Our robotics teaching laboratory needs a two-finger origami gripper for a small robot arm: a hand whose fingers are folded out of stiff creased panels. Students use it to study folding linkages and to pick light objects off a bench, from thin card to a 32 mm plastic ball. The fingers get knocked, so a broken panel must be replaceable on its own with hand tools. The arm's controller must be able to tell that something has been grasped.

The hand works indoors, in dry air. It hangs from the arm's 63 mm flange. The arm's cable carries 6 V, ground, one command line and two analogue inputs. The emergency stop cuts the 6 V.

| Need | Target or limit |
|---|---|
| Quantity | 10 a year |
| Payload | 50 g, held with twice the grip its weight needs, at a friction of 0.2 |
| Work | 1 mm card to 32 mm ball |
| Opening between the tips | at least 150 mm |
| Closing from fully open | within 1 s |
| Height below the arm's face | at most 210 mm |
| Mass | at most 700 g |
| Power | 6 V, at most 12 W |
| Arm face | ISO 9409-1-50-4-M6 |
| Life | 100,000 grasps |
| Bought and made parts | at most 400 euros a hand, with no money for tooling |

# The design

**What the grip asks for**

The payload weighs 0.05 × 9.81 = 0.5 N. Two tips at a friction of 0.2 with a factor of two must each press with 0.5 × 2 / (2 × 0.2) = 2.5 N. That is a small force, but it has to arrive through a folding sheet that also opens past 150 mm.

**One strip, one fold**

I make the whole hand from one strip with a lengthwise spine and four V-shaped cross creases. That gives a palm, two upper segments and two fingers, each split along the spine: ten panels. Where four creases meet, they form a spherical four-bar linkage, so folding the palm about its spine curls every knuckle. One motor is enough, and the drive needs nothing electrical in the fingers.

At each vertex tan(bend/2) = tan(crease angle) × sin(fold), with the fold measured on each half from flat. I take spine lengths of 20 mm from the middle to the inner vertex, then 72 and 64 mm, with creases at 32° and 54°. At a fold of 20° the tips stand 206 mm apart, and at 61° they meet. The stroke goes on to 64°, which drives each tip about 2.5 mm further and builds up a pinch on thin card.

Creases of 45° at both knuckles would also close the hand, at a fold of 43° instead of 61°. But with the same drive, at the ball each tip would then move 12.6 mm per millimetre of drive instead of 6.8, and the pinch worked out below would fall to about 2.4 N. That misses the target, so the unequal angles stay.

I never let the strip go flat, because there a vertex can fold the wrong way. The feet of the post stop the palm at 20°.

**Creases that can be repaired**

A film laminate or a single sheet with thin creases would be lighter, but one torn crease scraps the hand. I use three-knuckle hinges on headed 2 mm steel pins, which pliers can draw. The hinge axes lie in the panels' middle plane so that all four meet at each vertex. The pin is knurled into an outer knuckle and runs in the middle one, which is reamed 0.03 mm over it.

The upper and finger panels are 2.4 mm thick at their free edges. On the side toward which the spine folds, a keel makes them 6.7 mm thick. Edges are bevelled to clear up to 66°. The palm also gets a rounded back and an eave, to stiffen its pointed corners.

**Folding both halves alike**

A cord to each palm half is the simplest drive. At the ball, though, 1 mm of cord is 4° of fold and nearly 7 mm at the tip, so a small difference in length would twist the hand. Instead, one cord pulls a crosshead down a 5 mm rod inside the post, and two pairs of 35 mm steel links push from it on lugs on both halves. The crosshead travels 11.3 mm.

With every link pin pressed into the links, as in a chain, no palm half could be replaced with hand tools. So only the upper pins are pressed in there. The lower ones sit 0.04 mm tight in the nylon lugs, where a punch can push them out, and the links turn on them in reamed eyes.

The cord is an endless loop through the drum and over a saddle on the crosshead, so its two strands even out and no knot is needed. It winds at a radius of 4.5 mm, which takes 11.3 / 4.5 = 2.5 rad, or 144°.

That suits a standard 180° hobby servo, which also brings its own position control. At 1 N m of stall torque the cord force is 1000 / 4.5 = 222 N, or 111 N a strand, against 600 N for the braid. At the rated 0.33 N m it is 74 N. Both tips together close 13.5 mm per millimetre of crosshead, so the ideal pinch is 74 / 13.5 = 5.5 N. A tenth for friction and 0.5 N for the return spring leave a little over 4 N. The crosshead's guide alone may use up that tenth, but even if friction took 40%, some 2.7 N would be left. Stall gives about 14 N.

Working back, 2.5 N at the tips needs about 0.2 N m held steadily. A micro servo that only reaches that at stall is too small.

A cord cannot push, so a torsion spring round the palm hinge opens the hand and keeps the cord taut. It gives 31 N mm open and about 64 N mm shut.

**Keeping it short under the arm**

The post stacks tightly. Above the palm hinge come the spool at 11.5 mm, the crosshead's travel and an 8 mm cap, 57 mm in all. The servo lies beside the post with its shaft along the span. Stood on top, its 36.7 mm case would take the height from 182 to 219 mm, over the limit. Lying down, it adds nothing to the height.

The spool sits on the servo's spline. An axle screwed into the servo shaft carries its other end in the right cheek, so the servo's bearing takes only about half of the cord's pull. The spool pulls up and the palm hinge pushes down on the same post, so the drive force closes within the post.

**The arm end and the wires**

An aluminium disc fits the arm's face. It is 100 mm across, which leaves room for the servo's lead in a channel at a radius of 38 mm, outside the flange, and for a connector board in the back. The board stands upright and is 16 mm high, hence the disc's 21 mm. Its plugs can be reached with the disc on the arm.

A 0.05 ohm shunt on the board, not modelled here, gives 50 mV an ampere on the two analogue inputs. The controller winds until it reads 0.7 A. That alone doesn't prove a grasp, as the check below shows.

**Made ten at a time**

There are eight nylon shapes, and eight moulds cannot pay at ten hands a year. I print them in PA12 powder and ream the bores, which also gives keels, lugs and hooks without extra parts. The spool is turned from acetal, the links are laser-cut from stainless sheet, and the disc and its angle block are machined aluminium. The servo, pins, dowels, inserts and screws are bought.

**Putting it together**

The block, with the rod pressed in, is screwed to the post. The palm halves and spring are joined on a brass sleeve, and the crosshead and links are added. This group slides up the rod, and the palm pin goes in. The panels follow, each pair pinned along its spine first. The servo and spool enter from the left and the axle from the right. The cord's loop is hung on its hook through a hatch in the back.

For service, two M2 screws and one plug release the hand from the disc, once the lead is lifted out of its channel.

**Check against the brief**

- Payload: not yet shown on the 32 mm ball, the worst size for drive force. Against 2.5 N there is just over 4 N, but only 2.7 N if friction takes 40%, so the drive's friction has to be worked out. On card the panels' own give limits the pinch; I estimate about 4 N, to be tested.
- Opening: met, 206 mm between the points and about 180 mm between the keels near the tips, against 150 mm.
- Closing: 144 / 350 = 0.41 s unloaded, against 1 s; to be tested under load.
- Height: met, 21 + 57 + 104 = 182 mm at its longest, against 210 mm.
- Mass: met on estimate, against 700 g. My budget is 530 g and the pieces add up to nearer 590 g. The solid disc and its block are about 420 g of that, the price of housing the board and lead.
- Power: at the limit, 6 × 2 = 12 W at stall for the servo alone. With the light barrier and amplifier it is missed until the servo's current is capped below 2 A.
- Arm face: met, with holes for four M6 screws on 50 mm, a 31.5 mm spigot and a 6 mm dowel hole. The five-pole socket takes the arm cable's lines, and dry indoor air needs no seals.
- Repair: met for all ten panels. The eight upper and finger panels come off by drawing pins from the tip inward. For a palm half, the palm is then folded to 50° by hand. That puts the lower link pins 15 × sin(50° − 43°) = 1.8 mm below the palm hinge, with the servo 1.5 mm above it, so a 2 mm punch from the right pushes each 2.5 mm pin out past the cheeks and under the servo. Once the palm pin is drawn, both halves come down and part at the sleeve.
- Grasp signal: missed as it stands. On card the stroke may end before the current reaches 0.7 A, and empty tips that meet read nearly the same. Before release, a light barrier between the tips must take one analogue input, with the shunt's signal amplified on the board for the other, and be tested on card and ball. It must keep the hand within 12 W and the finger panels replaceable. Still to be worked out are its seats in the finger panels, a lead that crosses the folding creases and unplugs with its panel, the amplifier's circuit, and how to hold the servo a little below the 12 W that it takes alone at stall. The model has no light barrier or amplifier yet.
- Life: 100,000 grasps not shown. Wear of the hinges, cord and servo and fatigue of the spring and nylon have to be worked out, then tested.
- Cost and quantity: not costed. All parts, light barrier included, must be priced against 400 euros before release. Printing, a hobby servo and standard dowels serve them.

Some weak spots stay open. There is no brake, so the grip is not assured once the emergency stop cuts the supply. The laboratory must say whether the object may drop then; if not, a brake is needed. Hinge play lets a tip wander by an estimated 2.3 mm each way when open and 0.7 mm at the ball; for card it has to be worked out, and the bores tightened if the tips miss. A stall at the open end may bring the palm's notch corners near 45 MPa, against about 48 MPa for the nylon. So the controller stops winding at 0.7 A at every fold, not only on a grasp, which holds them to about 45 × 0.7 / 2 = 16 MPa. A sudden jam can still bring the higher stress before the reading catches up, so the notch corners need a radius before release.

The block's slot is open below, so its two M2 screws hold the hand up. Hand and payload weigh 2.2 N, about 52 mm behind the screwed face. With 6 mm of lever that is 2.2 × 52 / 6 = 19 N on the pair, but a hard downward snag would multiply it. The slot still needs a ledge along each side, and the tongue a step to rest on it above the post, to carry that.

design.py (build123d, millimetres) builds the pieces and their assembly, and ends with product, the parts list, where each made piece names the folder of its shop programs. Its other words: bodies: what moves as one, the first standing still; joins: how the copies of a body hold; joints: a tree, each at 0 in the pose drawn; flexible: thin and springy; stops: copies that meet at the end of a range; loops: pins that close a linkage; couples: gears, screws, belts and cables; springs: their two ends; cables: drawn only; order: each copy with the way it comes from, and how far; show: about six seconds of the product at work; stands: false if it is held, hung or bolted down; mounted: what a wall, door or bench holds; prop: only held or worked on; part_of: the larger machine; yearly: how many are made in a year; spec: the ratings, loads, sizes and flows of such a product; drives: what moves each axis; tools: tool points with their payload. Part 1 of 2:

FILE: design.py
"""Two-finger origami string gripper: ten pinned panels, folded by one servo through a cord, a crosshead and two pairs of links."""
from math import asin, atan, ceil, cos, degrees, floor, radians, sin, sqrt, tan

from build123d import *


# ---- Crease pattern. The fold is the angle of each half of the strip from flat.
FOLD, FOLD_OPEN, FOLD_SHUT = 30, 20, 64  # the tips meet at 61, and the rest of the stroke builds up the pinch
INNER_ANGLE, OUTER_ANGLE = 32, 54  # cross creases to the spine
PALM_HALF, UPPER_LENGTH, FINGER_LENGTH = 20, 72, 64  # along the spine
PANEL_WIDTH, PANEL_THICK = 20, 2.4  # spine to free edge
SPINE_Z = 120  # palm spine above the table
CREASE_GAP = 0.4  # each panel stands back from its crease
BEVEL_FOLD = FOLD_SHUT + 2  # the bevelled edges close up just beyond the stroke
KEEL_DEPTH, KEEL_AT = 5.5, 13  # keel in the trough of each panel, which takes the drive's twist
KEEL_RUN_OUT = 25  # slope of a keel or crown down to a crease
PALM_CROWN, PALM_EAVE, CROWN_R = (16, 5), (26, 3.4), 25  # across and up: the palm's rounded back and its eave stiffen its pointed corners
EAVE_THICK, EAVE_HALF = 1.2, 36
VERTEX_TRIM = 4  # the sharp corners stop short of the vertices
JAW_BEVEL = 25  # the fingers' ends are cut back so that they meet the work flat
FACE = PANEL_THICK / 2
INNER_RUN = PANEL_WIDTH / tan(radians(INNER_ANGLE))
OUTER_RUN = PANEL_WIDTH / tan(radians(OUTER_ANGLE))

# ---- Crease hinges: three knuckles on a headed steel pin, whose knurl bites into the knuckle that it enters by
BARREL_D, LONG_PIN, SHORT_PIN = 6, 24, 18
PIN_D, PIN_RUN = 2, 0.03  # play of the reamed running bores
PIN_HEAD, HEAD_HEIGHT = 1.7, 1  # head over pin diameter; it stops the pin, and pliers draw the pin by it
KNURL_RISE, KNURL_LENGTH, KNURL_TEETH = 0.1, 3, 16  # the rise is on the diameter
KNUCKLE_RAMP = 12  # slope that leads each knuckle into its panel's face
OUTER_KNUCKLE = 4  # length
THRUST_D, THRUST_PLAY = 4, 0.05  # milled collars on the middle knuckle, and the play at each
END_PLAY, BARREL_PLAY, LEAD_IN, RUN_OUT = 0.3, 0.4, 0.3, 1.2
TOOL_ROOM, HEAD_ROOM = 5.2, 3  # across and along: the edges stand back for the countersink, the pin's head and the pliers
INNER_CREASE = PANEL_WIDTH / sin(radians(INNER_ANGLE))
OUTER_CREASE = PANEL_WIDTH / sin(radians(OUTER_ANGLE))
INNER_BARREL = (INNER_CREASE - LONG_PIN, INNER_CREASE)  # from and to, along the crease
OUTER_BARREL = (OUTER_CREASE - SHORT_PIN, OUTER_CREASE)
UPPER_BARREL_AT, FINGER_BARREL_AT = 28, 18
UPPER_BARREL = (UPPER_BARREL_AT, UPPER_BARREL_AT + LONG_PIN)
FINGER_BARREL = (FINGER_BARREL_AT, FINGER_BARREL_AT + LONG_PIN)

# ---- Post, about the palm spine
POST_WIDTH, POST_HEIGHT = 24, 57
POST_DEPTH, CHEEK, POST_WALL, POST_CAP = 30, 3, 1.6, 8
WINDOW_TOP, SPOOL_Z = 18.5, 11.5
CHEEK_HEEL, STOP_REACH = 9, 8  # the cheeks' feet are the open stop, and the saddle that lines the palm up for its pin
HATCH_Z, HATCH_SIZE = 30, (16, 14)  # opening in the back wall, through which the cord is hung on its hook
CRADLE_LOW, CRADLE_HIGH = 2.5, 22
CRADLE_BLOCK, CRADLE_R, GUSSET = 8.5, 1.5, 14
POST_SCREW_Y, INSERT_D, INSERT_LENGTH = 7, 4, 5.7
SIDE, INSIDE = POST_WIDTH / 2, POST_WIDTH / 2 - CHEEK

# ---- Palm hinge and return spring. A sleeve holds both halves and the spring together before the palm pin goes in.
HUB_D, END_HUB_D, HUB_LENGTH, HUB_FLAT, HUB_FOOT = 9, 7, 3, 7, 15  # each hub runs flat into the palm, then slopes down to its foot
SPINE_PIN_D, SPINE_PIN_LENGTH = 3, 28
SLEEVE_D = 4  # a push fit in the rear half, shut in by the cheeks
HUB_OUT = INSIDE - END_PLAY
HUB_IN = HUB_OUT - HUB_LENGTH
SPRING_ROOM = (-3.4, 6.7)  # inside the front half's hub
SPRING_BORE, SPRING_SEAT = 7.3, 7.5
SPRING_WIRE, SPRING_MEAN, SPRING_PITCH, SPRING_LEG = 0.8, 6, 0.83, 7  # music wire
SPRING_RAKE, SPRING_PRELOAD = 45, 85  # legs below the panels, and degrees wound up at the open stop
SPRING_TURNS = 10 + 2 * (FOLD + SPRING_RAKE) / 360

# ---- Lugs, links and crosshead. The cord draws the crosshead down its rod, and the links fold both halves alike.
LUG_REACH, LUG_LEAD, LUG_D, LUG_THICK = 15, 43, 7, 3.4  # the lead is the lug's angle above its panel's plane
LINK_LENGTH, LINK_EYE, LINK_WAIST, LINK_THICK = 35, 5.5, 3.5, 1.5
LINK_PIN_D, LINK_PIN_LENGTH, LINK_GRIP, LUG_GRIP = 2.5, 16, 0.02, 0.04  # dowels: the upper ones are pressed into the links, the lower ones into the lugs, where a punch can free them
ROD_D, ROD_LENGTH, ROD_GRIP = 5, 40, 0.03  # dowel in the block: the post's pilot and the crosshead's guide
CROSS_PIN_Y, CROSS_BOSS, CROSS_GUIDE_D, CROSS_UP, CROSS_DOWN = 5, 6, 9, 9, 10
HOOK_TOP, HOOK_SEAT, HOOK_R, HOOK_LIP, HOOK_MOUTH = 3.2, 6, 3.5, 2, 0.8  # below the pins; the cord snaps through the mouth
LINK_IN = LINK_PIN_LENGTH / 2 - LINK_THICK
LUG_OUT = LINK_IN - END_PLAY
LUG_IN = LUG_OUT - LUG_THICK

# ---- Standard metal-geared servo, 40 x 20, with a 25-tooth spline tapped M3; z = 0 is the underside of its ears
SERVO_LENGTH, SERVO_WIDTH, SERVO_UP, SERVO_DOWN, SERVO_NOSE = 40.4, 20, 10, 26.7, 10.1
EAR_SPAN, EAR_THICK, EAR_HOLE, EAR_PITCH = 54.5, 2.5, 4.4, (49.5, 10)
COLLAR_D, COLLAR_HEIGHT, GEAR_COVER_D, GEAR_COVER_AT = 13, 1.6, 10, 8
SPLINE_D, SPLINE_TEETH, SPLINE_HEIGHT, SPLINE_TAP = 5.9, 25, 3.8, 4.8
CASE_SCREW_PITCH, CASE_SCREW_SINK, CASE_SCREW_LENGTH = (35, 14.6), 3.5, 16
WIRE_D, LEAD_AT, LEAD_STUB = 1.3, 4, 2
SERVO_VOLTS, SERVO_AMPS, SERVO_STALL, SERVO_SPEED = 6, 2, 1, 350  # A and N m at stall; degrees a second
SERVO_PLAY, EAR_SCREW_LENGTH = 0.3, 8
SERVO_MID = SERVO_NOSE - SERVO_LENGTH / 2
EAR_X = -SIDE - SERVO_PLAY - SERVO_UP
SPLINE_END = EAR_X + SERVO_UP + COLLAR_HEIGHT + SPLINE_HEIGHT

# ---- Spool and axle, along the span from the middle of the post
DRUM_D, CORE_D = 11.5, 8
FLANGE_D, BRAID_D, CORD_WAY = 10.5, 0.7, 1.2
CORD_D = round(BRAID_D * sqrt(2), 1)  # the splice's tails lie inside the hollow braid all round the loop
SOCKET_DEPTH, SOCKET_ROOT, SOCKET_CREST, SOCKET_MOUTH = 3.3, 5.45, 5.95, 6.3
SPOOL_START, SPOOL_END, DRUM_HALF = SPLINE_END - SOCKET_DEPTH, 8.6, 5
GROOVES = [(-DRUM_HALF - CORD_WAY, -DRUM_HALF), (DRUM_HALF, DRUM_HALF + CORD_WAY)]
ANCHOR_R, ANCHOR_WRAP = 4.6, 60  # the cord's loop runs through this hole from groove to groove; degrees wound on
EASE_R, EASE_WIDTH = 2, 1.5  # rounded ways from that hole into the grooves
WIND_R, CORD_X = (CORE_D + CORD_D) / 2, DRUM_HALF + CORD_WAY / 2
AXLE_D, AXLE_PLAY, AXLE_THREAD, AXLE_NECK = 4, 0.06, 3, 2.3
AXLE_START, AXLE_END = SPLINE_END - SPLINE_TAP + 0.5, SIDE + 1.2
AXLE_RELIEF, AXLE_SLOT = 1, (1, 1)

# ---- Disc and block, from the underside of the disc
DISC_D, DISC_HEIGHT, DISC_FLAT, EDGE_BREAK = 100, 21, 49, 0.4
SPIGOT_D, SPIGOT_HEIGHT, ARM_CIRCLE, ARM_DOWEL = 31.5, 2, 50, 6  # ISO 9409-1-50-4-M6
SPIGOT_PLAY, ARM_HOLE, ARM_SINK_D, ARM_SINK = 0.02, 6.6, 11, 7
BLOCK_WIDTH, BLOCK_HEIGHT, BLOCK_THICK = 17, 16, 5
BLOCK_SCREW_X, BLOCK_SCREW_Z = 4.3, 10
SMALL_THREAD, SMALL_PITCH = 2, 0.4  # the block's screws and the board's
BLOCK_HOLE, BLOCK_SINK_D, BLOCK_SINK, BLOCK_TAP = 2.4, 4.2, 2.5, 6.5
TONGUE_THICK, TONGUE_END, TONGUE_R, TONGUE_PLAY, TONGUE_GAP, SLOT_R = 4, 13, 5, 0.1, 0.5, 4.5
POST_HOLE, POST_SINK_D = 3.4, 6.72  # for ISO 10642 M3
CHANNEL_R, CHANNEL_FROM = 38, -95  # dovetail that takes the servo's lead round the arm's 63 mm flange to the back
CHANNEL_FLOOR, CHANNEL_DEPTH, CHANNEL_ANGLE, CHANNEL_ENTRY = 6, 2.2, 60, 8
DISC_Z = SPINE_Z + POST_HEIGHT

# ---- Connector board, upright in the disc's back; its sockets face outward and the plugs stand clear of the rim
BOARD_SIZE, BOARD_THICK, BOARD_R, BOARD_Y = (42, 16), 1.6, 3, 43
BOARD_PLAY, WELL_WIDTH, WELL_DEPTH = 0.5, 29, 3
BOARD_SCREWS, BOARD_HOLE, BOARD_TAP = [(-18, 0), (18, 0)], 2.2, 4.5
POLE_PITCH, POLE_PIN, POLE_HOLE, CONTACT_GRIP = 2.5, 0.64, 0.95, 0.04  # JST XH
SOCKET_RIM, SOCKET_FRONT, SOCKET_BACK, SOCKET_HEIGHT = 2.45, 3.4, 2.35, 7
SOCKET_WALL, SOCKET_FLOOR, SOCKET_TAIL, PLUG_TOP = 0.7, 2, 3.4, 9.8
SERVO_SOCKET, ARM_SOCKET, SERVO_POLES, ARM_POLES = (-9.5, -3.6), (7, -3.6), 3, 5

# ---- Props
BALL_D, STAND_D, STAND_HEIGHT, STAND_BORE = 32, 35, 17, 19
BALL_Z = STAND_HEIGHT + sqrt(BALL_D**2 - STAND_BORE**2) / 2

ON_FLOOR = (Align.CENTER, Align.CENTER, Align.MIN)
HANGING = (Align.CENTER, Align.CENTER, Align.MAX)
FRONT, REAR = -1, 1


# ---- Kinematics of the strip
def knuckle_bend(angle, fold=FOLD):
    """How far the spine bends at a vertex."""
    return 2 * degrees(atan(tan(radians(angle)) * sin(radians(fold))))


def crease_fold(angle, fold=FOLD):
    """How far a crease at that angle to the spine is folded from flat."""
    return 2 * degrees(atan(tan(radians(fold)) / cos(radians(angle))))


def polar(radius, angle):
    return radius * cos(radians(angle)), radius * sin(radians(angle))


def link_lean(fold=FOLD):
    """A link's angle from upright."""
    return degrees(asin((polar(LUG_REACH, LUG_LEAD - fold)[0] - CROSS_PIN_Y) / LINK_LENGTH))


def cross_z(fold=FOLD):
    """Height of the crosshead's pins above the spine."""
    return polar(LUG_REACH, LUG_LEAD - fold)[1] + polar(LINK_LENGTH, link_lean(fold))[0]


def spool_angle(fold):
    return round(degrees((cross_z() - cross_z(fold)) / WIND_R), 2)


FOLD_RANGE = [FOLD_OPEN - FOLD, FOLD_SHUT - FOLD]
CROSS_RANGE = [round(cross_z() - cross_z(fold), 3) for fold in (FOLD_OPEN, FOLD_SHUT)]
SPOOL_RANGE = [spool_angle(fold) for fold in (FOLD_OPEN, FOLD_SHUT)]


# ---- Hinge features, shared by all panels. A panel lies in XY with its spine on X and its outer face up.
def crease(x, angle, side, into):
    """Plane across the crease that leaves the spine at x: its Z runs along the crease, its X into the panel."""
    along, across = polar(1, angle)
    return Plane((x, 0, 0), x_dir=(into * across, -into * side * along, 0), z_dir=(along, side * across, 0))


def spine(side):
    return crease(0, 0, side, -1)


def palm_creases(side):
    return crease(PALM_HALF, INNER_ANGLE, side, -1), crease(-PALM_HALF, 180 - INNER_ANGLE, side, 1)


def upper_creases(side):
    return crease(0, INNER_ANGLE, side, 1), crease(UPPER_LENGTH, 180 - OUTER_ANGLE, side, -1)


def finger_crease(side):
    return crease(0, 180 - OUTER_ANGLE, side, 1)


def knuckle_spans(barrel, outer, play=0):
    """The outer two knuckles of a barrel, or its middle one, each grown by the play."""
    start, end = barrel
    spans = [(start, start + OUTER_KNUCKLE), (end - OUTER_KNUCKLE, end)] if outer else [(start + OUTER_KNUCKLE + END_PLAY, end - OUTER_KNUCKLE - END_PLAY)]
    return [(a - play, b + play) for a, b in spans]


def bore_spans(barrel, outer):
    """The same, with the middle knuckle's thrust collars."""
    return knuckle_spans(barrel, outer, 0 if outer else END_PLAY - THRUST_PLAY)


def pin_hole(outer, pin=PIN_D):
    return pin if outer else pin + PIN_RUN


def pin_way(pin=PIN_D):
    return PIN_HEAD * pin + 2 * END_PLAY


def add_section(side, valley=False, crowned=False):
    """A panel's section, with the keel on the face toward which its spine folds."""
    up = -1 if valley else 1
    back = [(PALM_EAVE[0], PALM_EAVE[1] - EAVE_THICK), PALM_EAVE, PALM_CROWN] if crowned else [(PANEL_WIDTH, FACE)]
    with BuildSketch(Plane.YZ) as section:
        Polygon(*[(side * y, up * z) for y, z in [(0, FACE), (0, -KEEL_DEPTH), (KEEL_AT, -KEEL_DEPTH), (PANEL_WIDTH, -FACE), *back]], align=None)
        if crowned:
            fillet(section.vertices().sort_by(Axis.Y)[-1], CROWN_R)
    extrude(section.sketch, 2 * UPPER_LENGTH, both=True)


def cut_wedge(plane, *corners):
    """Cuts along a whole crease. The corners are (into the panel, toward its outer face)."""
    with BuildSketch(plane) as wedge:
        Polygon(*[(x, plane.y_dir.Z * z) for x, z in corners], align=None)
    extrude(wedge.sketch, 2 * UPPER_LENGTH, both=True, mode=Mode.SUBTRACT)


def cut_bevel(plane, angle, valley=False):
    """Sets the edge back from its crease and bevels the face toward which it folds."""
    out = -HUB_D if valley else HUB_D
    run = HUB_D * tan(radians(crease_fold(angle, BEVEL_FOLD) / 2))
    cut_wedge(plane, (-BARREL_D, out), (-BARREL_D, -out), (CREASE_GAP + run, -out), (CREASE_GAP, 0), (CREASE_GAP, out))


def cut_run_out(plane):
    """Brings the outer face down to the panel's thickness at a crease."""
    cut_wedge(plane, (0, FACE), (CREASE_GAP, FACE), (CREASE_GAP + (HUB_D - FACE) / tan(radians(KEEL_RUN_OUT)), HUB_D), (0, HUB_D))


def add_ramps(plane, barrel, outer, valley=False):
    """Blends this panel's knuckles into the face that is away from the fold."""
    up = plane.y_dir.Z * (-1 if valley else 1)
    x, z = polar(BARREL_D / 2, 90 - KNUCKLE_RAMP)
    for start, end in knuckle_spans(barrel, outer):
        with BuildSketch(plane.offset(start)) as ramp:
            Polygon((0, 0), (x, up * z), (x + (z - FACE) / tan(radians(KNUCKLE_RAMP)), up * FACE), align=None)
        extrude(ramp.sketch, end - start, dir=plane.z_dir)


def cut_outline(*corners):
    with BuildSketch() as outline:
        Polygon(*corners, align=None)
    extrude(outline.sketch, HUB_D, both=True, mode=Mode.INTERSECT)


def cut_back(plane, span, depth):
    """A square notch in the edge."""
    with BuildSketch(plane.offset(span[0])) as notch:
        Rectangle(2 * depth, 2 * HUB_D)
    extrude(notch.sketch, span[1] - span[0], mode=Mode.SUBTRACT)


def add_round(plane, span, diameter, mode=Mode.ADD):
    with BuildSketch(plane.offset(span[0])) as section:
        Circle(diameter / 2)
    extrude(section.sketch, span[1] - span[0], mode=mode)


def cut_lead_in(mouth, diameter):
    """Chamfers a bore that runs along the plane's Z."""
    with Locations(mouth):
        Cone(diameter / 2 + LEAD_IN, diameter / 2 - LEAD_IN, 2 * LEAD_IN, align=ON_FLOOR, mode=Mode.SUBTRACT)


def cut_bore(plane, spans, diameter, past=0):
    """One bore through these spans, with a lead-in at both ends of each."""
    add_round(plane, (spans[0][0] - past, spans[-1][1] + past), diameter, Mode.SUBTRACT)
    for start, end in spans:
        cut_lead_in(plane.offset(start), diameter)
        cut_lead_in(plane.offset(end).reverse(), diameter)


def add_hinge(plane, barrel, outer, slant=None, pin_end=1):
    """Notches for the mate's knuckles, then this panel's own with their bore.
    slant: the angle at which the mate slides in. pin_end: the end of the barrel that the pin enters."""
    room = BARREL_D + 2 * BARREL_PLAY
    for start, end in knuckle_spans(barrel, not outer, END_PLAY):
        past = BARREL_D if end > barrel[1] and barrel in (INNER_BARREL, OUTER_BARREL) else 0
        with BuildSketch(plane.offset(start)) as notch:
            Rectangle(room, 2 * HUB_D)
            if slant:
                Rectangle(2 * room, room, rotation=plane.y_dir.Z * (slant - 90), align=(Align.MIN, Align.CENTER))
        extrude(notch.sketch, end - start + past, mode=Mode.SUBTRACT)
    if outer:
        add_round(plane, (barrel[pin_end] - HEAD_ROOM, barrel[pin_end] + HEAD_ROOM), TOOL_ROOM, Mode.SUBTRACT)
    else:
        add_round(plane, bore_spans(barrel, outer)[0], THRUST_D)
    for span in knuckle_spans(barrel, outer):
        add_round(plane, span, BARREL_D)
    cut_bore(plane, bore_spans(barrel, outer), pin_hole(outer), RUN_OUT)


# ---- The hand
def lug_axis(side):
    """Plane across the link pin of a palm half; its Z runs along the span."""
    return Plane((0, *polar(LUG_REACH, 90 - side * (90 - LUG_LEAD))), x_dir=(0, 1, 0), z_dir=(1, 0, 0))


LUGS = [(-LUG_OUT, -LUG_IN), (LUG_IN, LUG_OUT)]
FRONT_HUB, REAR_HUB, END_HUB = (END_PLAY - HUB_IN, HUB_OUT), (-HUB_OUT, -HUB_IN), (SIDE + END_PLAY, SPINE_PIN_LENGTH - SIDE)


def palm_half(side):
    """Half of the palm, with two lugs for its links and the seat for one leg of the spring."""
    axis, corners = Plane.YZ, [(PALM_HALF, 0), (PALM_HALF + INNER_RUN, side * PANEL_WIDTH), (EAVE_HALF, side * PALM_EAVE[0])]
    if side == FRONT:
        hubs, notches = [(FRONT_HUB, HUB_D)], [((-END_HUB[0], FRONT_HUB[0]), HUB_D), ((HUB_OUT, END_HUB[0]), HUB_D), ((END_HUB[0], END_HUB[1] + END_PLAY), END_HUB_D)]
    else:
        hubs, notches = [(REAR_HUB, HUB_D), (END_HUB, END_HUB_D)], [((-END_HUB[0], -HUB_OUT), HUB_D), ((-HUB_IN, END_HUB[0]), HUB_D)]
    leg_root = Vector(polar((SPRING_MEAN + SPRING_WIRE) / 2, 90 - side * SPRING_RAKE))
    leg_end = leg_root + Vector(polar(SPRING_SEAT, 90 - side * (90 + SPRING_RAKE)))
    lug = Vector(lug_axis(side).origin.Y, lug_axis(side).origin.Z)
    with BuildPart() as palm:
        add_section(side, crowned=True)
        for plane in palm_creases(side):
            cut_run_out(plane)
            add_ramps(plane, INNER_BARREL, outer=False)
        cut_outline(*corners, *[(-x, y) for x, y in corners[::-1]])
        cut_bevel(spine(side), 0)
        for plane in palm_creases(side):
            cut_bevel(plane, INNER_ANGLE)
            add_hinge(plane, INNER_BARREL, outer=False)
        for (start, end), diameter in hubs:
            with BuildSketch(axis.offset(start)):
                Polygon((0, 0), (0, diameter / 2), (side * HUB_FLAT, diameter / 2), (side * HUB_FOOT, FACE), (side * HUB_FOOT, 0), align=None)
                Circle(diameter / 2)
            extrude(amount=end - start)
        for start, end in LUGS:
            with BuildSketch(axis.offset(start)):
                Polygon((side * HUB_D / 2, 0), (side * HUB_FOOT, 0), lug + Vector(side * LUG_D / 2, 0), lug + Vector(polar(LUG_D / 2, 90 + side * 70)), align=None)
                with Locations(lug):
                    Circle(LUG_D / 2)
            extrude(amount=end - start)
        for span, diameter in notches:
            cut_back(axis, span, diameter / 2 + BARREL_PLAY)
        add_round(axis, (END_HUB[1], PALM_HALF + INNER_RUN), pin_way(SPINE_PIN_D), Mode.SUBTRACT)
        add_round(axis, (-PALM_HALF - INNER_RUN, -END_HUB[0]), SLEEVE_D + 2 * END_PLAY, Mode.SUBTRACT)
        cut_bore(lug_axis(side), LUGS, LINK_PIN_D - LUG_GRIP)
        with BuildSketch(axis.offset(SPRING_ROOM[0])):  # room for the spring, open below
            Polygon((0, 0), leg_root, leg_end, (leg_end.X, -HUB_D), (-side * HUB_D, -HUB_D), (-side * HUB_D, 0), align=None)
            Circle(SPRING_BORE / 2)
        extrude(amount=SPRING_ROOM[1] - SPRING_ROOM[0], mode=Mode.SUBTRACT)
        if side == FRONT:
            cut_bore(axis, [(FRONT_HUB[0], SPRING_ROOM[0]), (SPRING_ROOM[1], FRONT_HUB[1])], pin_hole(False, SLEEVE_D))
        else:
            cut_bore(axis, [REAR_HUB], pin_hole(True, SLEEVE_D))
            cut_bore(axis, [END_HUB], pin_hole(True, SPINE_PIN_D))
    return palm.part


def make_front_palm():
    return palm_half(FRONT)


def make_rear_palm():
    return palm_half(REAR)


def upper_panel(side):
    """Trapezoid between the two cross creases. Its spine is a valley."""
    hinges = list(zip(upper_creases(side), (INNER_ANGLE, OUTER_ANGLE), (INNER_BARREL, OUTER_BARREL)))
    with BuildPart() as panel:
        add_section(side, valley=True)
        for plane, angle, barrel in hinges:
            cut_run_out(plane)
        for plane, angle, barrel in hinges:
            add_ramps(plane, barrel, outer=True)
        add_ramps(spine(side), UPPER_BARREL, outer=side == FRONT, valley=True)
        cut_outline((0, 0), (UPPER_LENGTH, 0), (UPPER_LENGTH - OUTER_RUN, side * PANEL_WIDTH), (INNER_RUN, side * PANEL_WIDTH))
        with Locations((UPPER_LENGTH / 2, 0)):
            Box(UPPER_LENGTH - 2 * VERTEX_TRIM, 3 * PANEL_WIDTH, 2 * HUB_D, mode=Mode.INTERSECT)
        for plane, angle, barrel in hinges:
            cut_bevel(plane, angle)
            add_hinge(plane, barrel, outer=True, slant=crease_fold(angle) / 2)
        cut_bevel(spine(side), 0, valley=True)
        add_round(spine(side), (UPPER_BARREL[1], UPPER_LENGTH), pin_way(), Mode.SUBTRACT)
        add_hinge(spine(side), UPPER_BARREL, outer=side == FRONT)
    return panel.part


def make_upper_panel_a():
    return upper_panel(FRONT)


def make_upper_panel_b():
    return upper_panel(REAR)


def finger_panel(side):
    """Parallelogram that ends in the fingertip."""
    jaw = (HUB_D + FACE) * tan(radians(JAW_BEVEL))
    with BuildPart() as panel:
        add_section(side)
        add_ramps(spine(side), FINGER_BARREL, outer=side == FRONT)
        add_ramps(finger_crease(side), OUTER_BARREL, outer=False)
        cut_outline((0, 0), (FINGER_LENGTH, 0), (FINGER_LENGTH - OUTER_RUN, side * PANEL_WIDTH), (-OUTER_RUN, side * PANEL_WIDTH))
        cut_wedge(crease(FINGER_LENGTH, 180 - OUTER_ANGLE, side, -1), (0, FACE), (jaw, -HUB_D), (0, -HUB_D))
        cut_bevel(spine(side), 0)
        cut_bevel(finger_crease(side), OUTER_ANGLE)
        add_round(spine(side), (-BARREL_D, FINGER_BARREL[0]), pin_way(), Mode.SUBTRACT)
        add_hinge(spine(side), FINGER_BARREL, outer=side == FRONT, pin_end=0)
        add_hinge(finger_crease(side), OUTER_BARREL, outer=False)
    return panel.part


def make_finger_panel_a():
    return finger_panel(FRONT)


def make_finger_panel_b():
    return finger_panel(REAR)


def make_palm_sleeve():
    with BuildPart() as sleeve:
        Cylinder(SLEEVE_D / 2, 2 * HUB_OUT)
        Hole(pin_hole(False, SPINE_PIN_D) / 2)
        chamfer(sleeve.edges().filter_by(GeomType.CIRCLE), LEAD_IN / 2)
    return sleeve.part


def spring_legs():
    """Where each leg leaves the coils, as a plane whose Z runs along it."""
    last = Location((0, 0, SPRING_PITCH * SPRING_TURNS), (0, 0, 360 * SPRING_TURNS))
    return Plane((SPRING_MEAN / 2, 0, 0), z_dir=(0, -1, 0)), Plane(last * Plane((SPRING_MEAN / 2, 0, 0), z_dir=(0, 1, 0)).location)


def make_return_spring():
    coils = Edge.make_helix(SPRING_PITCH, SPRING_PITCH * SPRING_TURNS, SPRING_MEAN / 2)
    first, last = spring_legs()
    path = Wire([Edge.make_line(first.offset(SPRING_LEG).origin, coils @ 0), coils, Edge.make_line(coils @ 1, last.offset(SPRING_LEG).origin)])
    with BuildPart() as spring:
        with BuildSketch(first.offset(SPRING_LEG)):
            Circle(SPRING_WIRE / 2)
        sweep(path=path)
    return spring.part


# ---- The drive
def at_ears(x):
    """The servo's four ear screws, from the palm spine; Z points to their heads."""
    return [Location((x, -SERVO_MID + i * EAR_PITCH[0] / 2, SPOOL_Z + j * EAR_PITCH[1] / 2), (0, -90, 0)) for i in (-1, 1) for j in (-1, 1)]


def make_post():
    """Hollow post with two cheeks for the spine pin, and the servo's cradle on its left."""
    rise = (PALM_CROWN[1] - FACE) / PALM_CROWN[0]
    heel, stop = (Vector(y, FACE + rise * y).rotate(Axis.Z, -FOLD_OPEN) for y in (0, STOP_REACH))  # both lie on the open palm
    back = POST_DEPTH / 2
    bay = SERVO_LENGTH + 2 * SERVO_PLAY
    cradle_mid, cradle_height = (-SERVO_MID, (CRADLE_LOW + CRADLE_HIGH) / 2), CRADLE_HIGH - CRADLE_LOW
    with BuildPart() as post:
        with BuildSketch(Plane.YZ):
            Polygon(heel, stop, (back, CHEEK_HEEL), (back, POST_HEIGHT), (-back, POST_HEIGHT), (-back, CHEEK_HEEL), (-stop.X, stop.Y), (-heel.X, heel.Y), align=None)
            Circle(HUB_D / 2)
        extrude(amount=SIDE, both=True)
        with Locations((0, 0, WINDOW_TOP)):
            Box(2 * INSIDE, 2 * POST_DEPTH, POST_HEIGHT, align=HANGING, mode=Mode.SUBTRACT)
        Box(2 * INSIDE, POST_DEPTH - 2 * POST_WALL, POST_HEIGHT - POST_CAP, align=ON_FLOOR, mode=Mode.SUBTRACT)
        with BuildSketch(Plane.XZ.offset(-back)):
            with Locations((0, HATCH_Z)):
                RectangleRounded(*HATCH_SIZE, CRADLE_R)
        extrude(amount=POST_WALL, mode=Mode.SUBTRACT)
        with BuildSketch(Plane.YZ.offset(-SIDE)):  # a block for each ear
            with Locations(cradle_mid):
                RectangleRounded(bay + 2 * CRADLE_BLOCK, cradle_height, CRADLE_R)
                Rectangle(bay, 2 * cradle_height, mode=Mode.SUBTRACT)
        extrude(amount=EAR_X + EAR_THICK + SIDE)
        with BuildSketch(Plane.YZ.offset(-SIDE)):  # arm out to the rear block
            with Locations((0, cradle_mid[1])):
                RectangleRounded(cradle_mid[0] + bay / 2 + CRADLE_BLOCK, cradle_height, CRADLE_R, align=(Align.MIN, Align.CENTER))
        extrude(amount=CHEEK)
        with BuildSketch(Plane.XY.offset(CRADLE_HIGH)):
            Polygon((-INSIDE, back), (GUSSET - INSIDE, back), (-INSIDE, back + GUSSET), align=None)
        extrude(amount=-POST_WALL)
        with BuildSketch(Plane.YZ.offset(-SIDE)):  # way for the spool and the servo's collar
            with Locations((0, SPOOL_Z)):
                Circle(COLLAR_D / 2 + SERVO_PLAY)
        extrude(amount=CHEEK, mode=Mode.SUBTRACT)
        with BuildSketch(Plane.YZ.offset(-SIDE)):
            with Locations((GEAR_COVER_AT, SPOOL_Z)):
                Circle(GEAR_COVER_D / 2 + SERVO_PLAY)
        extrude(amount=COLLAR_HEIGHT, mode=Mode.SUBTRACT)
        with Locations(at_ears(EAR_X + EAR_THICK)):
            CounterSinkHole(INSERT_D / 2, INSERT_D / 2 + LEAD_IN, -EAR_X - EAR_THICK - SIDE, counter_sink_angle=90)
        for z, hole in ((0, pin_hole(False, SPINE_PIN_D)), (SPOOL_Z, AXLE_D)):
            from_right = Plane((SIDE, 0, z), z_dir=(-1, 0, 0))
            add_round(from_right, (0, POST_WIDTH), hole, Mode.SUBTRACT)
            cut_lead_in(from_right, hole)
        cut_lead_in(Plane.YZ.offset(-INSIDE).reverse(), pin_hole(False, SPINE_PIN_D))
        cut_bore(Plane.XY, [(POST_HEIGHT - POST_CAP, POST_HEIGHT)], ROD_D)
        with Locations((0, -POST_SCREW_Y, POST_HEIGHT), (0, POST_SCREW_Y, POST_HEIGHT)):
            CounterSinkHole(INSERT_D / 2, INSERT_D / 2 + LEAD_IN, INSERT_LENGTH + 1, counter_sink_angle=90)
    return post.part


def make_crosshead():
    """Slides on the rod and carries both pairs of links. The cord's loop lies on a saddle in its back."""
    front, back = WIND_R - CORD_WAY / 2, WIND_R + CORD_WAY / 2
    with BuildPart() as head:
        with BuildSketch(Plane.YZ):
            SlotCenterToCenter(2 * CROSS_PIN_Y, CROSS_BOSS)
        extrude(amount=LUG_OUT, both=True)
        Cylinder(CROSS_GUIDE_D / 2, CROSS_UP, align=ON_FLOOR)
        with BuildSketch():
            with Locations((0, -CROSS_GUIDE_D / 2)):
                RectangleRounded(2 * DRUM_HALF, CROSS_GUIDE_D / 2 + back + HOOK_LIP, 1, align=(Align.CENTER, Align.MIN))
        extrude(amount=-CROSS_DOWN)
        with BuildSketch(Plane.XZ.offset(-back)):
            with Locations((0, -HOOK_TOP)):
                Rectangle(4 * DRUM_HALF, CROSS_DOWN, align=(Align.CENTER, Align.MAX))
            with Locations((0, -HOOK_SEAT)):
                RectangleRounded(2 * DRUM_HALF, 2 * CROSS_DOWN, HOOK_R, align=(Align.CENTER, Align.MAX), mode=Mode.SUBTRACT)
        extrude(amount=back - front, mode=Mode.SUBTRACT)
        with Locations((0, back, -HOOK_TOP)):
            Box(4 * DRUM_HALF, 2 * HOOK_LIP, HOOK_MOUTH, align=(Align.CENTER, Align.MIN, Align.MAX), mode=Mode.SUBTRACT)
        cut_bore(Plane.XY, [(-CROSS_DOWN, CROSS_UP)], pin_hole(False, ROD_D))
        for side in (FRONT, REAR):
            cut_bore(Plane.YZ.shift_origin((0, side * CROSS_PIN_Y, 0)), [(-LUG_OUT, LUG_OUT)], pin_hole(False, LINK_PIN_D))
    return head.part


def link_eyes():
    return [(0, 0), (LINK_LENGTH, 0)]


def make_link():
    with BuildPart() as link:
        with BuildSketch():
            Rectangle(LINK_LENGTH, LINK_WAIST, align=(Align.MIN, Align.CENTER))
            with Locations(link_eyes()):
                Circle(LINK_EYE / 2)
            for eye, hole in zip(link_eyes(), (LINK_PIN_D - LINK_GRIP, pin_hole(False, LINK_PIN_D))):
                with Locations(eye):
                    Circle(hole / 2, mode=Mode.SUBTRACT)
        extrude(amount=LINK_THICK)
    return link.part


def spline_outline():
    """The socket that the servo's 25-tooth spline goes into."""
    pitch = 360 / SPLINE_TEETH
    flank = [(SOCKET_CREST, -0.19), (SOCKET_ROOT, -0.15), (SOCKET_ROOT, 0.15), (SOCKET_CREST, 0.19)]
    return [polar(d / 2, (k + share) * pitch) for k in range(SPLINE_TEETH) for d, share in flank]


def ease_point(end, angle):
    """Along the bend from the anchor hole (0) into a groove (90): across the drum, and along it."""
    across, along = polar(EASE_R, angle)
    return EASE_R - across, end * (DRUM_HALF + CORD_WAY - EASE_WIDTH / 2 - EASE_R + along)


def make_spool():
    with BuildPart() as spool:
        with BuildSketch(Plane.XZ):
            left, right = GROOVES
            steps = [(FLANGE_D, SPOOL_START, left[0]), (CORE_D, *left), (DRUM_D, left[1], right[0]), (CORE_D, *right), (DRUM_D, right[1], SPOOL_END)]
            Polygon((0, SPOOL_START), *[(d / 2, z) for d, *ends in steps for z in ends], (0, SPOOL_END), align=None)
        revolve(axis=Axis.Z)
        with Locations((0, 0, SPOOL_END)):
            Hole(AXLE_D / 2)
        with BuildSketch(Plane.XY.offset(SPOOL_START)):
            Polygon(*spline_outline(), align=None)
        extrude(amount=SOCKET_DEPTH, mode=Mode.SUBTRACT)
        cut_lead_in(Plane.XY.offset(SPOOL_END).reverse(), AXLE_D)
        with Locations((0, 0, SPOOL_START)):
            Cone(SOCKET_MOUTH / 2, AXLE_D / 2, (SOCKET_MOUTH - AXLE_D) / 2, align=ON_FLOOR, mode=Mode.SUBTRACT)
        with Locations((ANCHOR_R, 0, SPOOL_END)):
            Hole(CORD_WAY / 2, SPOOL_END + DRUM_HALF)
        with BuildSketch(Plane.YZ.offset(CORE_D / 2)):
            for end in (-1, 1):
                SlotArc(Edge.make_three_point_arc(*[Vector(ease_point(end, angle)) for angle in (0, 45, 90)]), EASE_WIDTH)
        extrude(amount=DRUM_D, mode=Mode.SUBTRACT)
    return spool.part


def make_spool_axle():
    """Screws into the servo's shaft until its shoulder seats on it, carries the spool and runs in the right cheek."""
    journal, thread, neck = (AXLE_D - AXLE_PLAY) / 2, AXLE_THREAD / 2, AXLE_NECK / 2
    relief = SPLINE_END - AXLE_RELIEF
    with BuildPart() as axle:
        with BuildSketch(Plane.XZ):
            Polygon((0, AXLE_START), (thread - EDGE_BREAK, AXLE_START), (thread, AXLE_START + EDGE_BREAK), (thread, relief), (neck, relief), (neck, SPLINE_END),
                    (journal, SPLINE_END), (journal, AXLE_END - EDGE_BREAK), (journal - EDGE_BREAK, AXLE_END), (0, AXLE_END), align=None)
        revolve(axis=Axis.Z)
        with Locations((0, 0, AXLE_END)):
            Box(2 * AXLE_D, *AXLE_SLOT, align=HANGING, mode=Mode.SUBTRACT)
    return axle.part


def make_servo_case():
    with BuildPart() as case:
        with BuildSketch(Plane.XY.offset(-SERVO_DOWN)):
            with Locations((SERVO_MID, 0)):
                RectangleRounded(SERVO_LENGTH, SERVO_WIDTH, 1)
        extrude(amount=SERVO_DOWN + SERVO_UP)
        for z in (LEAD_AT + 1 - SERVO_DOWN, -3):  # seams between floor, middle and lid
            with BuildSketch(Plane.XY.offset(z)):
                with Locations((SERVO_MID, 0)):
                    Rectangle(SERVO_LENGTH + 1, SERVO_WIDTH + 1)
                    RectangleRounded(SERVO_LENGTH - 0.5, SERVO_WIDTH - 0.5, 1, mode=Mode.SUBTRACT)
            extrude(amount=0.25, mode=Mode.SUBTRACT)
        with BuildSketch():
            with Locations((SERVO_MID, 0)):
                RectangleRounded(EAR_SPAN, SERVO_WIDTH, 1.6)
                with GridLocations(*EAR_PITCH, 2, 2):
                    Circle(EAR_HOLE / 2, mode=Mode.SUBTRACT)
        extrude(amount=EAR_THICK)
        with BuildSketch(Plane.XY.offset(SERVO_UP)):
            Circle(COLLAR_D / 2)
            with Locations((-GEAR_COVER_AT, 0)):
                Circle(GEAR_COVER_D / 2)
        extrude(amount=COLLAR_HEIGHT)
        with Locations((0, 0, SERVO_UP + COLLAR_HEIGHT)):
            Hole(SPLINE_D / 2 + 0.05, 2)
        with BuildSketch(Plane.XY.offset(-SERVO_DOWN)):  # corner recesses for the case screws
            with Locations((SERVO_MID, 0)):
                with GridLocations(SERVO_LENGTH, SERVO_WIDTH, 2, 2):
                    RectangleRounded(10, 10, 2)
        extrude(amount=CASE_SCREW_SINK, mode=Mode.SUBTRACT)
        with Locations((SERVO_NOSE, 0, LEAD_AT - SERVO_DOWN)):
            Box(2 * LEAD_STUB, 3 * WIRE_D + 1, WIRE_D + 1)  # grommet of the lead
        with Locations((SERVO_MID, 0, CASE_SCREW_SINK - SERVO_DOWN)):
            with GridLocations(*CASE_SCREW_PITCH, 2, 2):
                Cylinder(SMALL_THREAD / 2, CASE_SCREW_LENGTH + 2, align=ON_FLOOR, mode=Mode.SUBTRACT)
    return case.part


def make_servo_output():
    top = SERVO_UP + COLLAR_HEIGHT + SPLINE_HEIGHT
    with BuildPart() as output:
        with Locations((0, 0, top)):
            Cylinder(SPLINE_D / 2, SPLINE_HEIGHT + 2, align=HANGING)
            with PolarLocations(SPLINE_D / 2, SPLINE_TEETH):
                Box(0.6, 0.3, SPLINE_HEIGHT - 0.4, align=HANGING, mode=Mode.SUBTRACT)
            Hole(AXLE_THREAD / 2, SPLINE_TAP)
    return output.part


# ---- The mount
def block_screws():
    return [(x, BLOCK_SCREW_Z) for x in (-BLOCK_SCREW_X, BLOCK_SCREW_X)]


def make_block():
    """Angle that carries the post. Its tongue slides into the disc, and two screws in front hold it."""
    face = Plane.XZ.offset(DISC_FLAT + BLOCK_THICK)
    with BuildPart() as block:
        with BuildSketch() as plan:
            with Locations((0, TONGUE_END)):
                Rectangle(BLOCK_WIDTH, TONGUE_END + DISC_FLAT + BLOCK_THICK, align=(Align.CENTER, Align.MAX))
            fillet(plan.vertices().sort_by(Axis.Y)[-2:], TONGUE_R)
        extrude(amount=TONGUE_THICK)
        with BuildSketch(face):
            Rectangle(BLOCK_WIDTH, BLOCK_HEIGHT, align=(Align.CENTER, Align.MIN))
        extrude(amount=-BLOCK_THICK)
        with Locations(face):
            with Locations(block_screws()):
                CounterBoreHole(BLOCK_HOLE / 2, BLOCK_SINK_D / 2, BLOCK_SINK, BLOCK_THICK + 1)
        with Locations((0, 0, TONGUE_THICK)):
            Hole((ROD_D - ROD_GRIP) / 2)
            with Locations((0, -POST_SCREW_Y), (0, POST_SCREW_Y)):
                CounterSinkHole(POST_HOLE / 2, POST_SINK_D / 2, counter_sink_angle=90)
        cut_lead_in(Plane.XY, ROD_D - ROD_GRIP)
    return block.part


BOARD_PLANE = Plane((0, BOARD_Y, DISC_HEIGHT / 2), x_dir=(-1, 0, 0), z_dir=(0, 1, 0))


def make_disc():
    pocket = [size + 2 * BOARD_PLAY for size in BOARD_SIZE]
    with BuildPart() as disc:
        Cylinder(DISC_D / 2, DISC_HEIGHT, align=ON_FLOOR)
        chamfer(disc.edges().filter_by(GeomType.CIRCLE), EDGE_BREAK)
        with Locations((0, 0, DISC_HEIGHT)):
            Cylinder((SPIGOT_D - SPIGOT_PLAY) / 2, SPIGOT_HEIGHT, align=ON_FLOOR)
        chamfer(disc.faces().sort_by(Axis.Z)[-1].edges(), EDGE_BREAK)
        split(bisect_by=Plane.XZ.offset(DISC_FLAT), keep=Keep.BOTTOM)
        with Locations(Plane.XY.rotated((180, 0, 0))):
            with PolarLocations(ARM_CIRCLE / 2, 4, 45):
                CounterBoreHole(ARM_HOLE / 2, ARM_SINK_D / 2, ARM_SINK)
        with Locations((0, ARM_CIRCLE / 2, DISC_HEIGHT)):
            CounterSinkHole(ARM_DOWEL / 2, ARM_DOWEL / 2 + LEAD_IN, counter_sink_angle=90)
        with BuildSketch():  # slot for the block's tongue
            with Locations((0, TONGUE_END + TONGUE_GAP)):
                RectangleRounded(BLOCK_WIDTH + TONGUE_PLAY, DISC_D, SLOT_R, align=(Align.CENTER, Align.MAX))
        extrude(amount=TONGUE_THICK, mode=Mode.SUBTRACT)
        for width, depth in ((pocket[0], 0), (WELL_WIDTH, WELL_DEPTH)):  # the board lies on the step
            with BuildSketch(BOARD_PLANE.offset(-depth)):
                RectangleRounded(width, pocket[1], BOARD_R + BOARD_PLAY)
            extrude(amount=DISC_HEIGHT, mode=Mode.SUBTRACT)
        with Locations(BOARD_PLANE):
            with Locations(BOARD_SCREWS):
                Hole(SMALL_THREAD / 2, BOARD_TAP)
        with Locations(Plane.XZ.offset(DISC_FLAT)):
            with Locations(block_screws()):
                Hole(SMALL_THREAD / 2, BLOCK_TAP)
        with BuildSketch(Plane.XZ) as channel:
            with Locations((CHANNEL_R, DISC_HEIGHT - CHANNEL_DEPTH)):
                Trapezoid(CHANNEL_FLOOR, CHANNEL_DEPTH, CHANNEL_ANGLE, align=(Align.CENTER, Align.MIN))
        revolve(channel.sketch, Axis.Z.reverse(), -CHANNEL_FROM, mode=Mode.SUBTRACT)
        extrude(channel.sketch, DISC_D, dir=(0, 1, 0), mode=Mode.SUBTRACT)
        with Locations((*polar(CHANNEL_R, CHANNEL_FROM), DISC_HEIGHT)):
            Hole(CHANNEL_ENTRY / 2, CHANNEL_DEPTH)
    return disc.part


# ---- The connector board
def poles(count):
    return [(k - (count - 1) / 2) * POLE_PITCH for k in range(count)]


def make_connector_board():
    with BuildPart() as board:
        with BuildSketch():
            RectangleRounded(*BOARD_SIZE, BOARD_R)
            with Locations(BOARD_SCREWS):
                Circle(BOARD_HOLE / 2, mode=Mode.SUBTRACT)
            with Locations([(x + pole, y) for (x, y), count in ((SERVO_SOCKET, SERVO_POLES), (ARM_SOCKET, ARM_POLES)) for pole in poles(count)]):
                Circle(POLE_HOLE / 2, mode=Mode.SUBTRACT)
        extrude(amount=BOARD_THICK)
    return board.part


def make_socket(count):
    """JST XH upright header, with two key slots in its back wall."""
    width, depth = (count - 1) * POLE_PITCH + 2 * SOCKET_RIM, SOCKET_FRONT + SOCKET_BACK
    with BuildPart() as socket:
        with Locations((0, (SOCKET_BACK - SOCKET_FRONT) / 2, SOCKET_HEIGHT)):
            Box(width, depth, SOCKET_HEIGHT, align=HANGING)
            Box(width - 2 * SOCKET_WALL, depth - 2 * SOCKET_WALL, SOCKET_HEIGHT - SOCKET_FLOOR, align=HANGING, mode=Mode.SUBTRACT)
        with Locations([(poles(count)[k], SOCKET_BACK, SOCKET_FLOOR) for k in (0, -1)]):
            Box(1.4, 2 * SOCKET_WALL, SOCKET_HEIGHT, align=ON_FLOOR, mode=Mode.SUBTRACT)
        with Locations([(x, 0, -SOCKET_TAIL) for x in poles(count)]):
            Box(POLE_PIN, POLE_PIN, SOCKET_TAIL + SOCKET_HEIGHT - 1, align=ON_FLOOR)
    return socket.part


def make_lead_plug():
    """JST XH housing with three crimped contacts and two key ribs."""
    width, depth = 2 * (POLE_PITCH + SOCKET_RIM - SOCKET_WALL), SOCKET_FRONT + SOCKET_BACK - 2 * SOCKET_WALL
    with BuildPart() as plug:
        with Locations((0, (SOCKET_BACK - SOCKET_FRONT) / 2, PLUG_TOP)):
            Box(width, depth, PLUG_TOP - SOCKET_FLOOR, align=HANGING)
            Box(width + 2 * SOCKET_WALL, depth, 1, align=HANGING)
        with Locations([(x, SOCKET_BACK - SOCKET_WALL, SOCKET_FLOOR) for x in (-POLE_PITCH, POLE_PITCH)]):
            Box(1.2, 2 * SOCKET_WALL, SOCKET_HEIGHT - SOCKET_FLOOR, align=ON_FLOOR)
        with Locations([(x, 0, 0) for x in poles(SERVO_POLES)]):
            Box(POLE_PIN, POLE_PIN - CONTACT_GRIP, SOCKET_HEIGHT, align=ON_FLOOR, mode=Mode.SUBTRACT)
    return plug.part


# ---- Props and standard parts
def make_ball():
    with BuildPart() as ball:
        Sphere(BALL_D / 2)
    return ball.part


def make_ball_stand():
    with BuildPart() as stand:
        Cylinder(STAND_D / 2, STAND_HEIGHT, align=ON_FLOOR)
        chamfer(stand.edges().filter_by(GeomType.CIRCLE), 2 * EDGE_BREAK)
        Hole(STAND_BORE / 2)
    return stand.part


def make_pin(diameter, length):
    """Hinge pin with a straight knurl under its flat head."""
    with BuildPart() as pin:
        Cylinder(diameter / 2, length - KNURL_LENGTH, align=ON_FLOOR)
        chamfer(pin.faces().sort_by(Axis.Z)[0].edges(), diameter / 10)
        with BuildSketch(Plane.XY.offset(length)):
            Polygon(*[polar((diameter + KNURL_RISE * (-1) ** k) / 2, 180 * k / KNURL_TEETH) for k in range(2 * KNURL_TEETH)], align=None)
        extrude(amount=-KNURL_LENGTH)
        with Locations((0, 0, length)):
            Cylinder(PIN_HEAD * diameter / 2, HEAD_HEIGHT, align=ON_FLOOR)
    return pin.part


def make_dowel(diameter, length):
    """ISO 8734."""
    with BuildPart() as dowel:
        Cylinder(diameter / 2, length, align=ON_FLOOR)
        chamfer(dowel.edges().filter_by(GeomType.CIRCLE), diameter / 10)
    return dowel.part


def make_cap_screw(length):
    """ISO 4762 M2."""
    thread, head, key = SMALL_THREAD, 3.8, 1.5
    with BuildPart() as screw:
        Cylinder(head / 2, thread, align=ON_FLOOR)
        chamfer(screw.faces().sort_by(Axis.Z)[-1].edges(), thread / 10)
        Cylinder(thread / 2, length, align=HANGING)
        with BuildSketch(Plane.XY.offset(thread)):
            RegularPolygon(key / 2, 6, major_radius=False)
        extrude(amount=-thread / 2, mode=Mode.SUBTRACT)
    return screw.part


def make_post_screw():
    """ISO 10642 M3 x 10."""
    with BuildPart() as screw:
        Cone(1.5, POST_SINK_D / 2, POST_SINK_D / 2 - 1.5, align=HANGING)
        Cylinder(1.5, 10, align=HANGING)
        with BuildSketch():
            RegularPolygon(1, 6, major_radius=False)
        extrude(amount=-1.3, mode=Mode.SUBTRACT)
    return screw.part


def make_ear_screw():
    """Flanged button head screw M3."""
    with BuildPart() as screw:
        Cylinder(3.45, 0.7, align=ON_FLOOR)
        Cylinder(2.6, 1.65, align=ON_FLOOR)
        fillet(screw.faces().sort_by(Axis.Z)[-1].edges(), 0.9)
        Cylinder(1.5, EAR_SCREW_LENGTH, align=HANGING)
        with BuildSketch(Plane.XY.offset(1.65)):
            RegularPolygon(1, 6, major_radius=False)
        extrude(amount=-1.1, mode=Mode.SUBTRACT)
    return screw.part


def make_case_screw():
    """ISO 7045 M2."""
    with BuildPart() as screw:
        Cylinder(2, 1.6, align=ON_FLOOR)
        fillet(screw.faces().sort_by(Axis.Z)[-1].edges(), 0.8)
        Cylinder(SMALL_THREAD / 2, CASE_SCREW_LENGTH, align=HANGING)
        with Locations((0, 0, 1.6)):
            Box(2, 0.5, 1.8, mode=Mode.SUBTRACT)
            Box(0.5, 2, 1.8, mode=Mode.SUBTRACT)
    return screw.part


def make_insert():
    with BuildPart() as insert:
        Cylinder(INSERT_D / 2, INSERT_LENGTH, align=HANGING)
        Hole(1.5)
    return insert.part


# ---- Where things stand
INNER_BEND, OUTER_BEND = knuckle_bend(INNER_ANGLE), knuckle_bend(OUTER_ANGLE)
AT_SPINE, AT_DISC = Pos(0, 0, SPINE_Z), Pos(0, 0, DISC_Z)
AT_BOARD = AT_DISC * BOARD_PLANE.location
AT_CROSSHEAD = AT_SPINE * Pos(0, 0, cross_z())
AT_SPOOL = Plane((0, 0, SPINE_Z + SPOOL_Z), x_dir=(0, -1, 0), z_dir=(1, 0, 0)).location
AT_SERVO = AT_SPOOL * Pos(0, 0, EAR_X)
AT_DRUM = AT_SPOOL * Rot(Z=180 - ANCHOR_WRAP)
AT_SPRING = AT_SPINE * Plane.YZ.location * Location((0, 0, (sum(SPRING_ROOM) - SPRING_PITCH * SPRING_TURNS) / 2), (0, 0, 90 - FOLD - SPRING_RAKE))
AT_SERVO_SOCKET = AT_BOARD * Pos(*SERVO_SOCKET, BOARD_THICK)
HANDS = {"right": 0, "left": 180}  # the left finger is the right one, turned about the post
KINDS, HALVES = {FRONT: "A", REAR: "B"}, {FRONT: "front", REAR: "rear"}


def at_palm(side):
    return AT_SPINE * Rot(X=-side * FOLD)


def at_link(side):
    """The middle of a pair of links' upper pin: X runs down to the lower pin, Z along the span."""
    return AT_CROSSHEAD * Plane.YZ.location * Location((side * CROSS_PIN_Y, 0, 0), (0, 0, side * link_lean() - 90))

def upper_spine(hand):
    return AT_SPINE * Rot(Z=HANDS[hand]) * Pos(PALM_HALF, 0, 0) * Rot(Y=INNER_BEND)


def finger_spine(hand):
    return upper_spine(hand) * Pos(UPPER_LENGTH, 0, 0) * Rot(Y=OUTER_BEND)


def at_upper(hand, side):
    return upper_spine(hand) * Rot(X=side * FOLD)


def at_finger(hand, side):
    return finger_spine(hand) * Rot(X=-side * FOLD)


def at_cross_pin(hand, side, which):
    """which: 0 the inner crease, 1 the outer one."""
    return at_upper(hand, side) * upper_creases(side)[which].offset((INNER_BARREL, OUTER_BARREL)[which][0]).location


PANELS = [(hand, side) for side in KINDS for hand in HANDS]


# ---- Bodies, joints and cables
def point(place, *xyz):
    return [round(v, 4) for v in (place * Pos(*xyz)).position]


def way(place, *xyz):
    return [round(v, 6) for v in (place * Pos(*xyz)).position - place.position]


def copy_of(piece, hand, side):
    return f"{piece} {KINDS[side]}-{list(HANDS).index(hand) + 1}"


def half_of(hand, side):
    return "front" if (side == FRONT) == (hand == "right") else "rear"


def body_of(segment, hand, side):
    return f"{hand} {half_of(hand, side)} {segment}"


def crease_range(angle):
    return [floor(crease_fold(angle, FOLD_OPEN) - crease_fold(angle)), ceil(crease_fold(angle, FOLD_SHUT) - crease_fold(angle))]


def pins_of(hand, side):
    """The pins of a panel pair: inner crease, outer crease, upper spine, finger spine."""
    panel, finger = PANELS.index((hand, side)) + 1, list(HANDS).index(hand)
    return f"Long pin-{panel}", f"Short pin-{panel}", f"Long pin-{5 + finger}", f"Long pin-{7 + finger}"


def panel_bodies():
    """Each panel moves with the pins that are pressed into it."""
    bodies = {}
    for hand, side in PANELS:
        inner_pin, outer_pin, upper_pin, finger_pin = pins_of(hand, side)
        bodies[body_of("upper", hand, side)] = [copy_of("Upper panel", hand, side), inner_pin, outer_pin] + ([upper_pin] if side == FRONT else [])
        bodies[body_of("finger", hand, side)] = [copy_of("Finger panel", hand, side)] + ([finger_pin] if side == FRONT else [])
    return bodies


def knuckle_joints(hand, side):
    chain = f"{half_of(hand, side)} palm", body_of("upper", hand, side), body_of("finger", hand, side)
    for which, (name, angle, length) in enumerate((("inner", INNER_ANGLE, LONG_PIN), ("outer", OUTER_ANGLE, SHORT_PIN))):
        pin = at_cross_pin(hand, side, which)
        yield {"name": body_of(f"{name} knuckle", hand, side), "type": "hinge", "on": chain[which], "moves": chain[which + 1],
               "at": point(pin, 0, 0, length / 2), "axis": way(pin, 0, 0, side), "range": crease_range(angle)}


def spine_loops(hand):
    """The spine pins close each vertex into a spherical four-bar linkage."""
    for segment, line, barrel in (("upper", upper_spine(hand), UPPER_BARREL), ("finger", finger_spine(hand), FINGER_BARREL)):
        yield {"between": [body_of(segment, hand, side) for side in KINDS], "at": point(line, sum(barrel) / 2, 0, 0), "axis": way(line, 1, 0, 0)}


def pinning_steps(hand):
    """Each pair of panels is pinned along its spine first, then slid onto both cross creases at once."""
    segments = (("Upper panel", upper_spine(hand), at_upper(hand, REAR), INNER_BEND, 1), ("Finger panel", finger_spine(hand), at_finger(hand, REAR), OUTER_BEND, -1))
    for which, (piece, line, mate, bend, outward) in enumerate(segments):
        group = f"{hand} {piece.lower()}s"
        yield {"group": group, "steps": [{"put": [copy_of(piece, hand, FRONT)]},
                                         {"put": [copy_of(piece, hand, REAR)], "from": way(mate, 0, 1, 0), "travel": 15},
                                         {"put": [pins_of(hand, FRONT)[2 + which]], "from": way(line, outward, 0, 0), "travel": 50}]}
        yield {"put": [f"@{group}"], "from": way(line * Rot(Y=-bend / 2), 0, 0, outward), "travel": 20}
        for side in KINDS:
            yield {"put": [pins_of(hand, side)[which]], "from": way(at_cross_pin(hand, side, which), 0, 0, 1), "travel": 30}


def links_of(side):
    """Left link, right link, upper pin, lower pin."""
    first = 1 if side == FRONT else 3
    return [f"{piece}-{first + k}" for piece in ("Link", "Link pin") for k in (0, 1)]


def link_range():
    leans = [link_lean(fold) - link_lean() for fold in range(FOLD_OPEN, FOLD_SHUT + 1)]
    return [floor(min(leans)), ceil(max(leans))]


def linking_steps(side):
    """The lower pin is pressed into the lugs. The left link, with the upper pin pressed in, then slides onto it."""
    left, _, upper, lower = links_of(side)
    yield {"put": [lower], "from": LEFT, "travel": 20}
    yield {"group": f"{HALVES[side]} link", "steps": [{"put": [left]}, {"put": [upper], "from": RIGHT, "travel": 10}]}
    yield {"put": [f"@{HALVES[side]} link"], "from": LEFT, "travel": 20}


def cord():
    """One endless loop: through the drum, along both grooves, and up over the crosshead's saddle"""
    def on_core(body, x, angle, turn):
        y, z = polar(WIND_R, angle)
        return [body, point(AT_SPINE, x, y, SPOOL_Z + z), way(AT_SPINE, 0, *polar(turn, angle + 90))]

    def strand(end):
        """From the middle of the anchor hole to the middle of the saddle; the other strand runs it backward."""
        seat, bend = CORD_D / 2 - HOOK_SEAT, HOOK_R + CORD_D / 2
        return [["spool", point(AT_DRUM, ANCHOR_R, 0, end * ease_point(1, 0)[1]), [1, 0, 0]],
                on_core("spool", end * CORD_X, degrees(EASE_R / WIND_R) - ANCHOR_WRAP, end),
                on_core("frame", end * CORD_X, 0, end),
                ["crosshead", point(AT_CROSSHEAD, end * CORD_X, WIND_R, seat - bend), [0, 0, end]],
                ["crosshead", point(AT_CROSSHEAD, end * (CORD_X - bend), WIND_R, seat), [-1, 0, 0]]]

    loop = strand(1) + strand(-1)[::-1]
    return {"d": CORD_D, "finish": "white cord", "through": loop + loop[:1]}


# Middle of the servo's flat lead, from the palm spine: place, heading, and the way across the ribbon.
CHANNEL_Z = POST_HEIGHT + DISC_HEIGHT - CHANNEL_DEPTH + WIRE_D / 2
LEAD_ROUTE = [
    ((EAR_X + LEAD_AT - SERVO_DOWN, -SERVO_NOSE - LEAD_STUB, SPOOL_Z), (0, -1, 0), (0, 0, 1)),
    ((-41, -21, 14), (0.55, -0.7, 0.45), (-0.5, 0.1, 0.85)),
    ((-29, -33, 31), (0.4, -0.55, 0.75), (-0.87, 0, 0.48)),
    ((-17, -51, 57), (0.3, -0.3, 0.9), (-0.95, 0, 0.32)),
    ((-10, -53, 78), (0.28, 0.1, 0.95), (-0.96, 0, 0.28)),
    ((-6.5, -45, 92), (0.1, 1, 0), (-1, 0, 0)),
    ((-6, -38, 81), (0, 0, -1), (0, 1, 0)),
    *[((*polar(CHANNEL_R, angle), CHANNEL_Z), (*polar(1, angle + 90), 0), (*polar(-1, angle), 0)) for angle in range(-90, 1, 15)],
    ((CHANNEL_R, 36, CHANNEL_Z), (0, 1, 0), (-1, 0, 0)),
    ((24, 68, 68), (-1, 0, -0.3), (0, -1, 0)),
]


def lead_core(k, colour):
    route = [["frame", list(AT_SPINE.position + Vector(at) + Vector(across) * k * WIRE_D), list(heading)] for at, heading, across in LEAD_ROUTE]
    return {"d": WIRE_D, "finish": colour, "through": [*route, ["frame", point(AT_SERVO_SOCKET, -k * POLE_PITCH, 0, PLUG_TOP), way(AT_SERVO_SOCKET, 0, 0, -1)]]}


def knurled_pin(diameter, length):
    return {"bought": f"headed hinge pin {diameter} x {length}, straight knurl under the head", "material": "stainless steel 303", "finish": "stainless steel"}


def dowel(diameter, length):
    return {"bought": f"hardened dowel pin {diameter} m6 x {length}, steel, ISO 8734", "material": "hardened steel", "finish": "steel"}
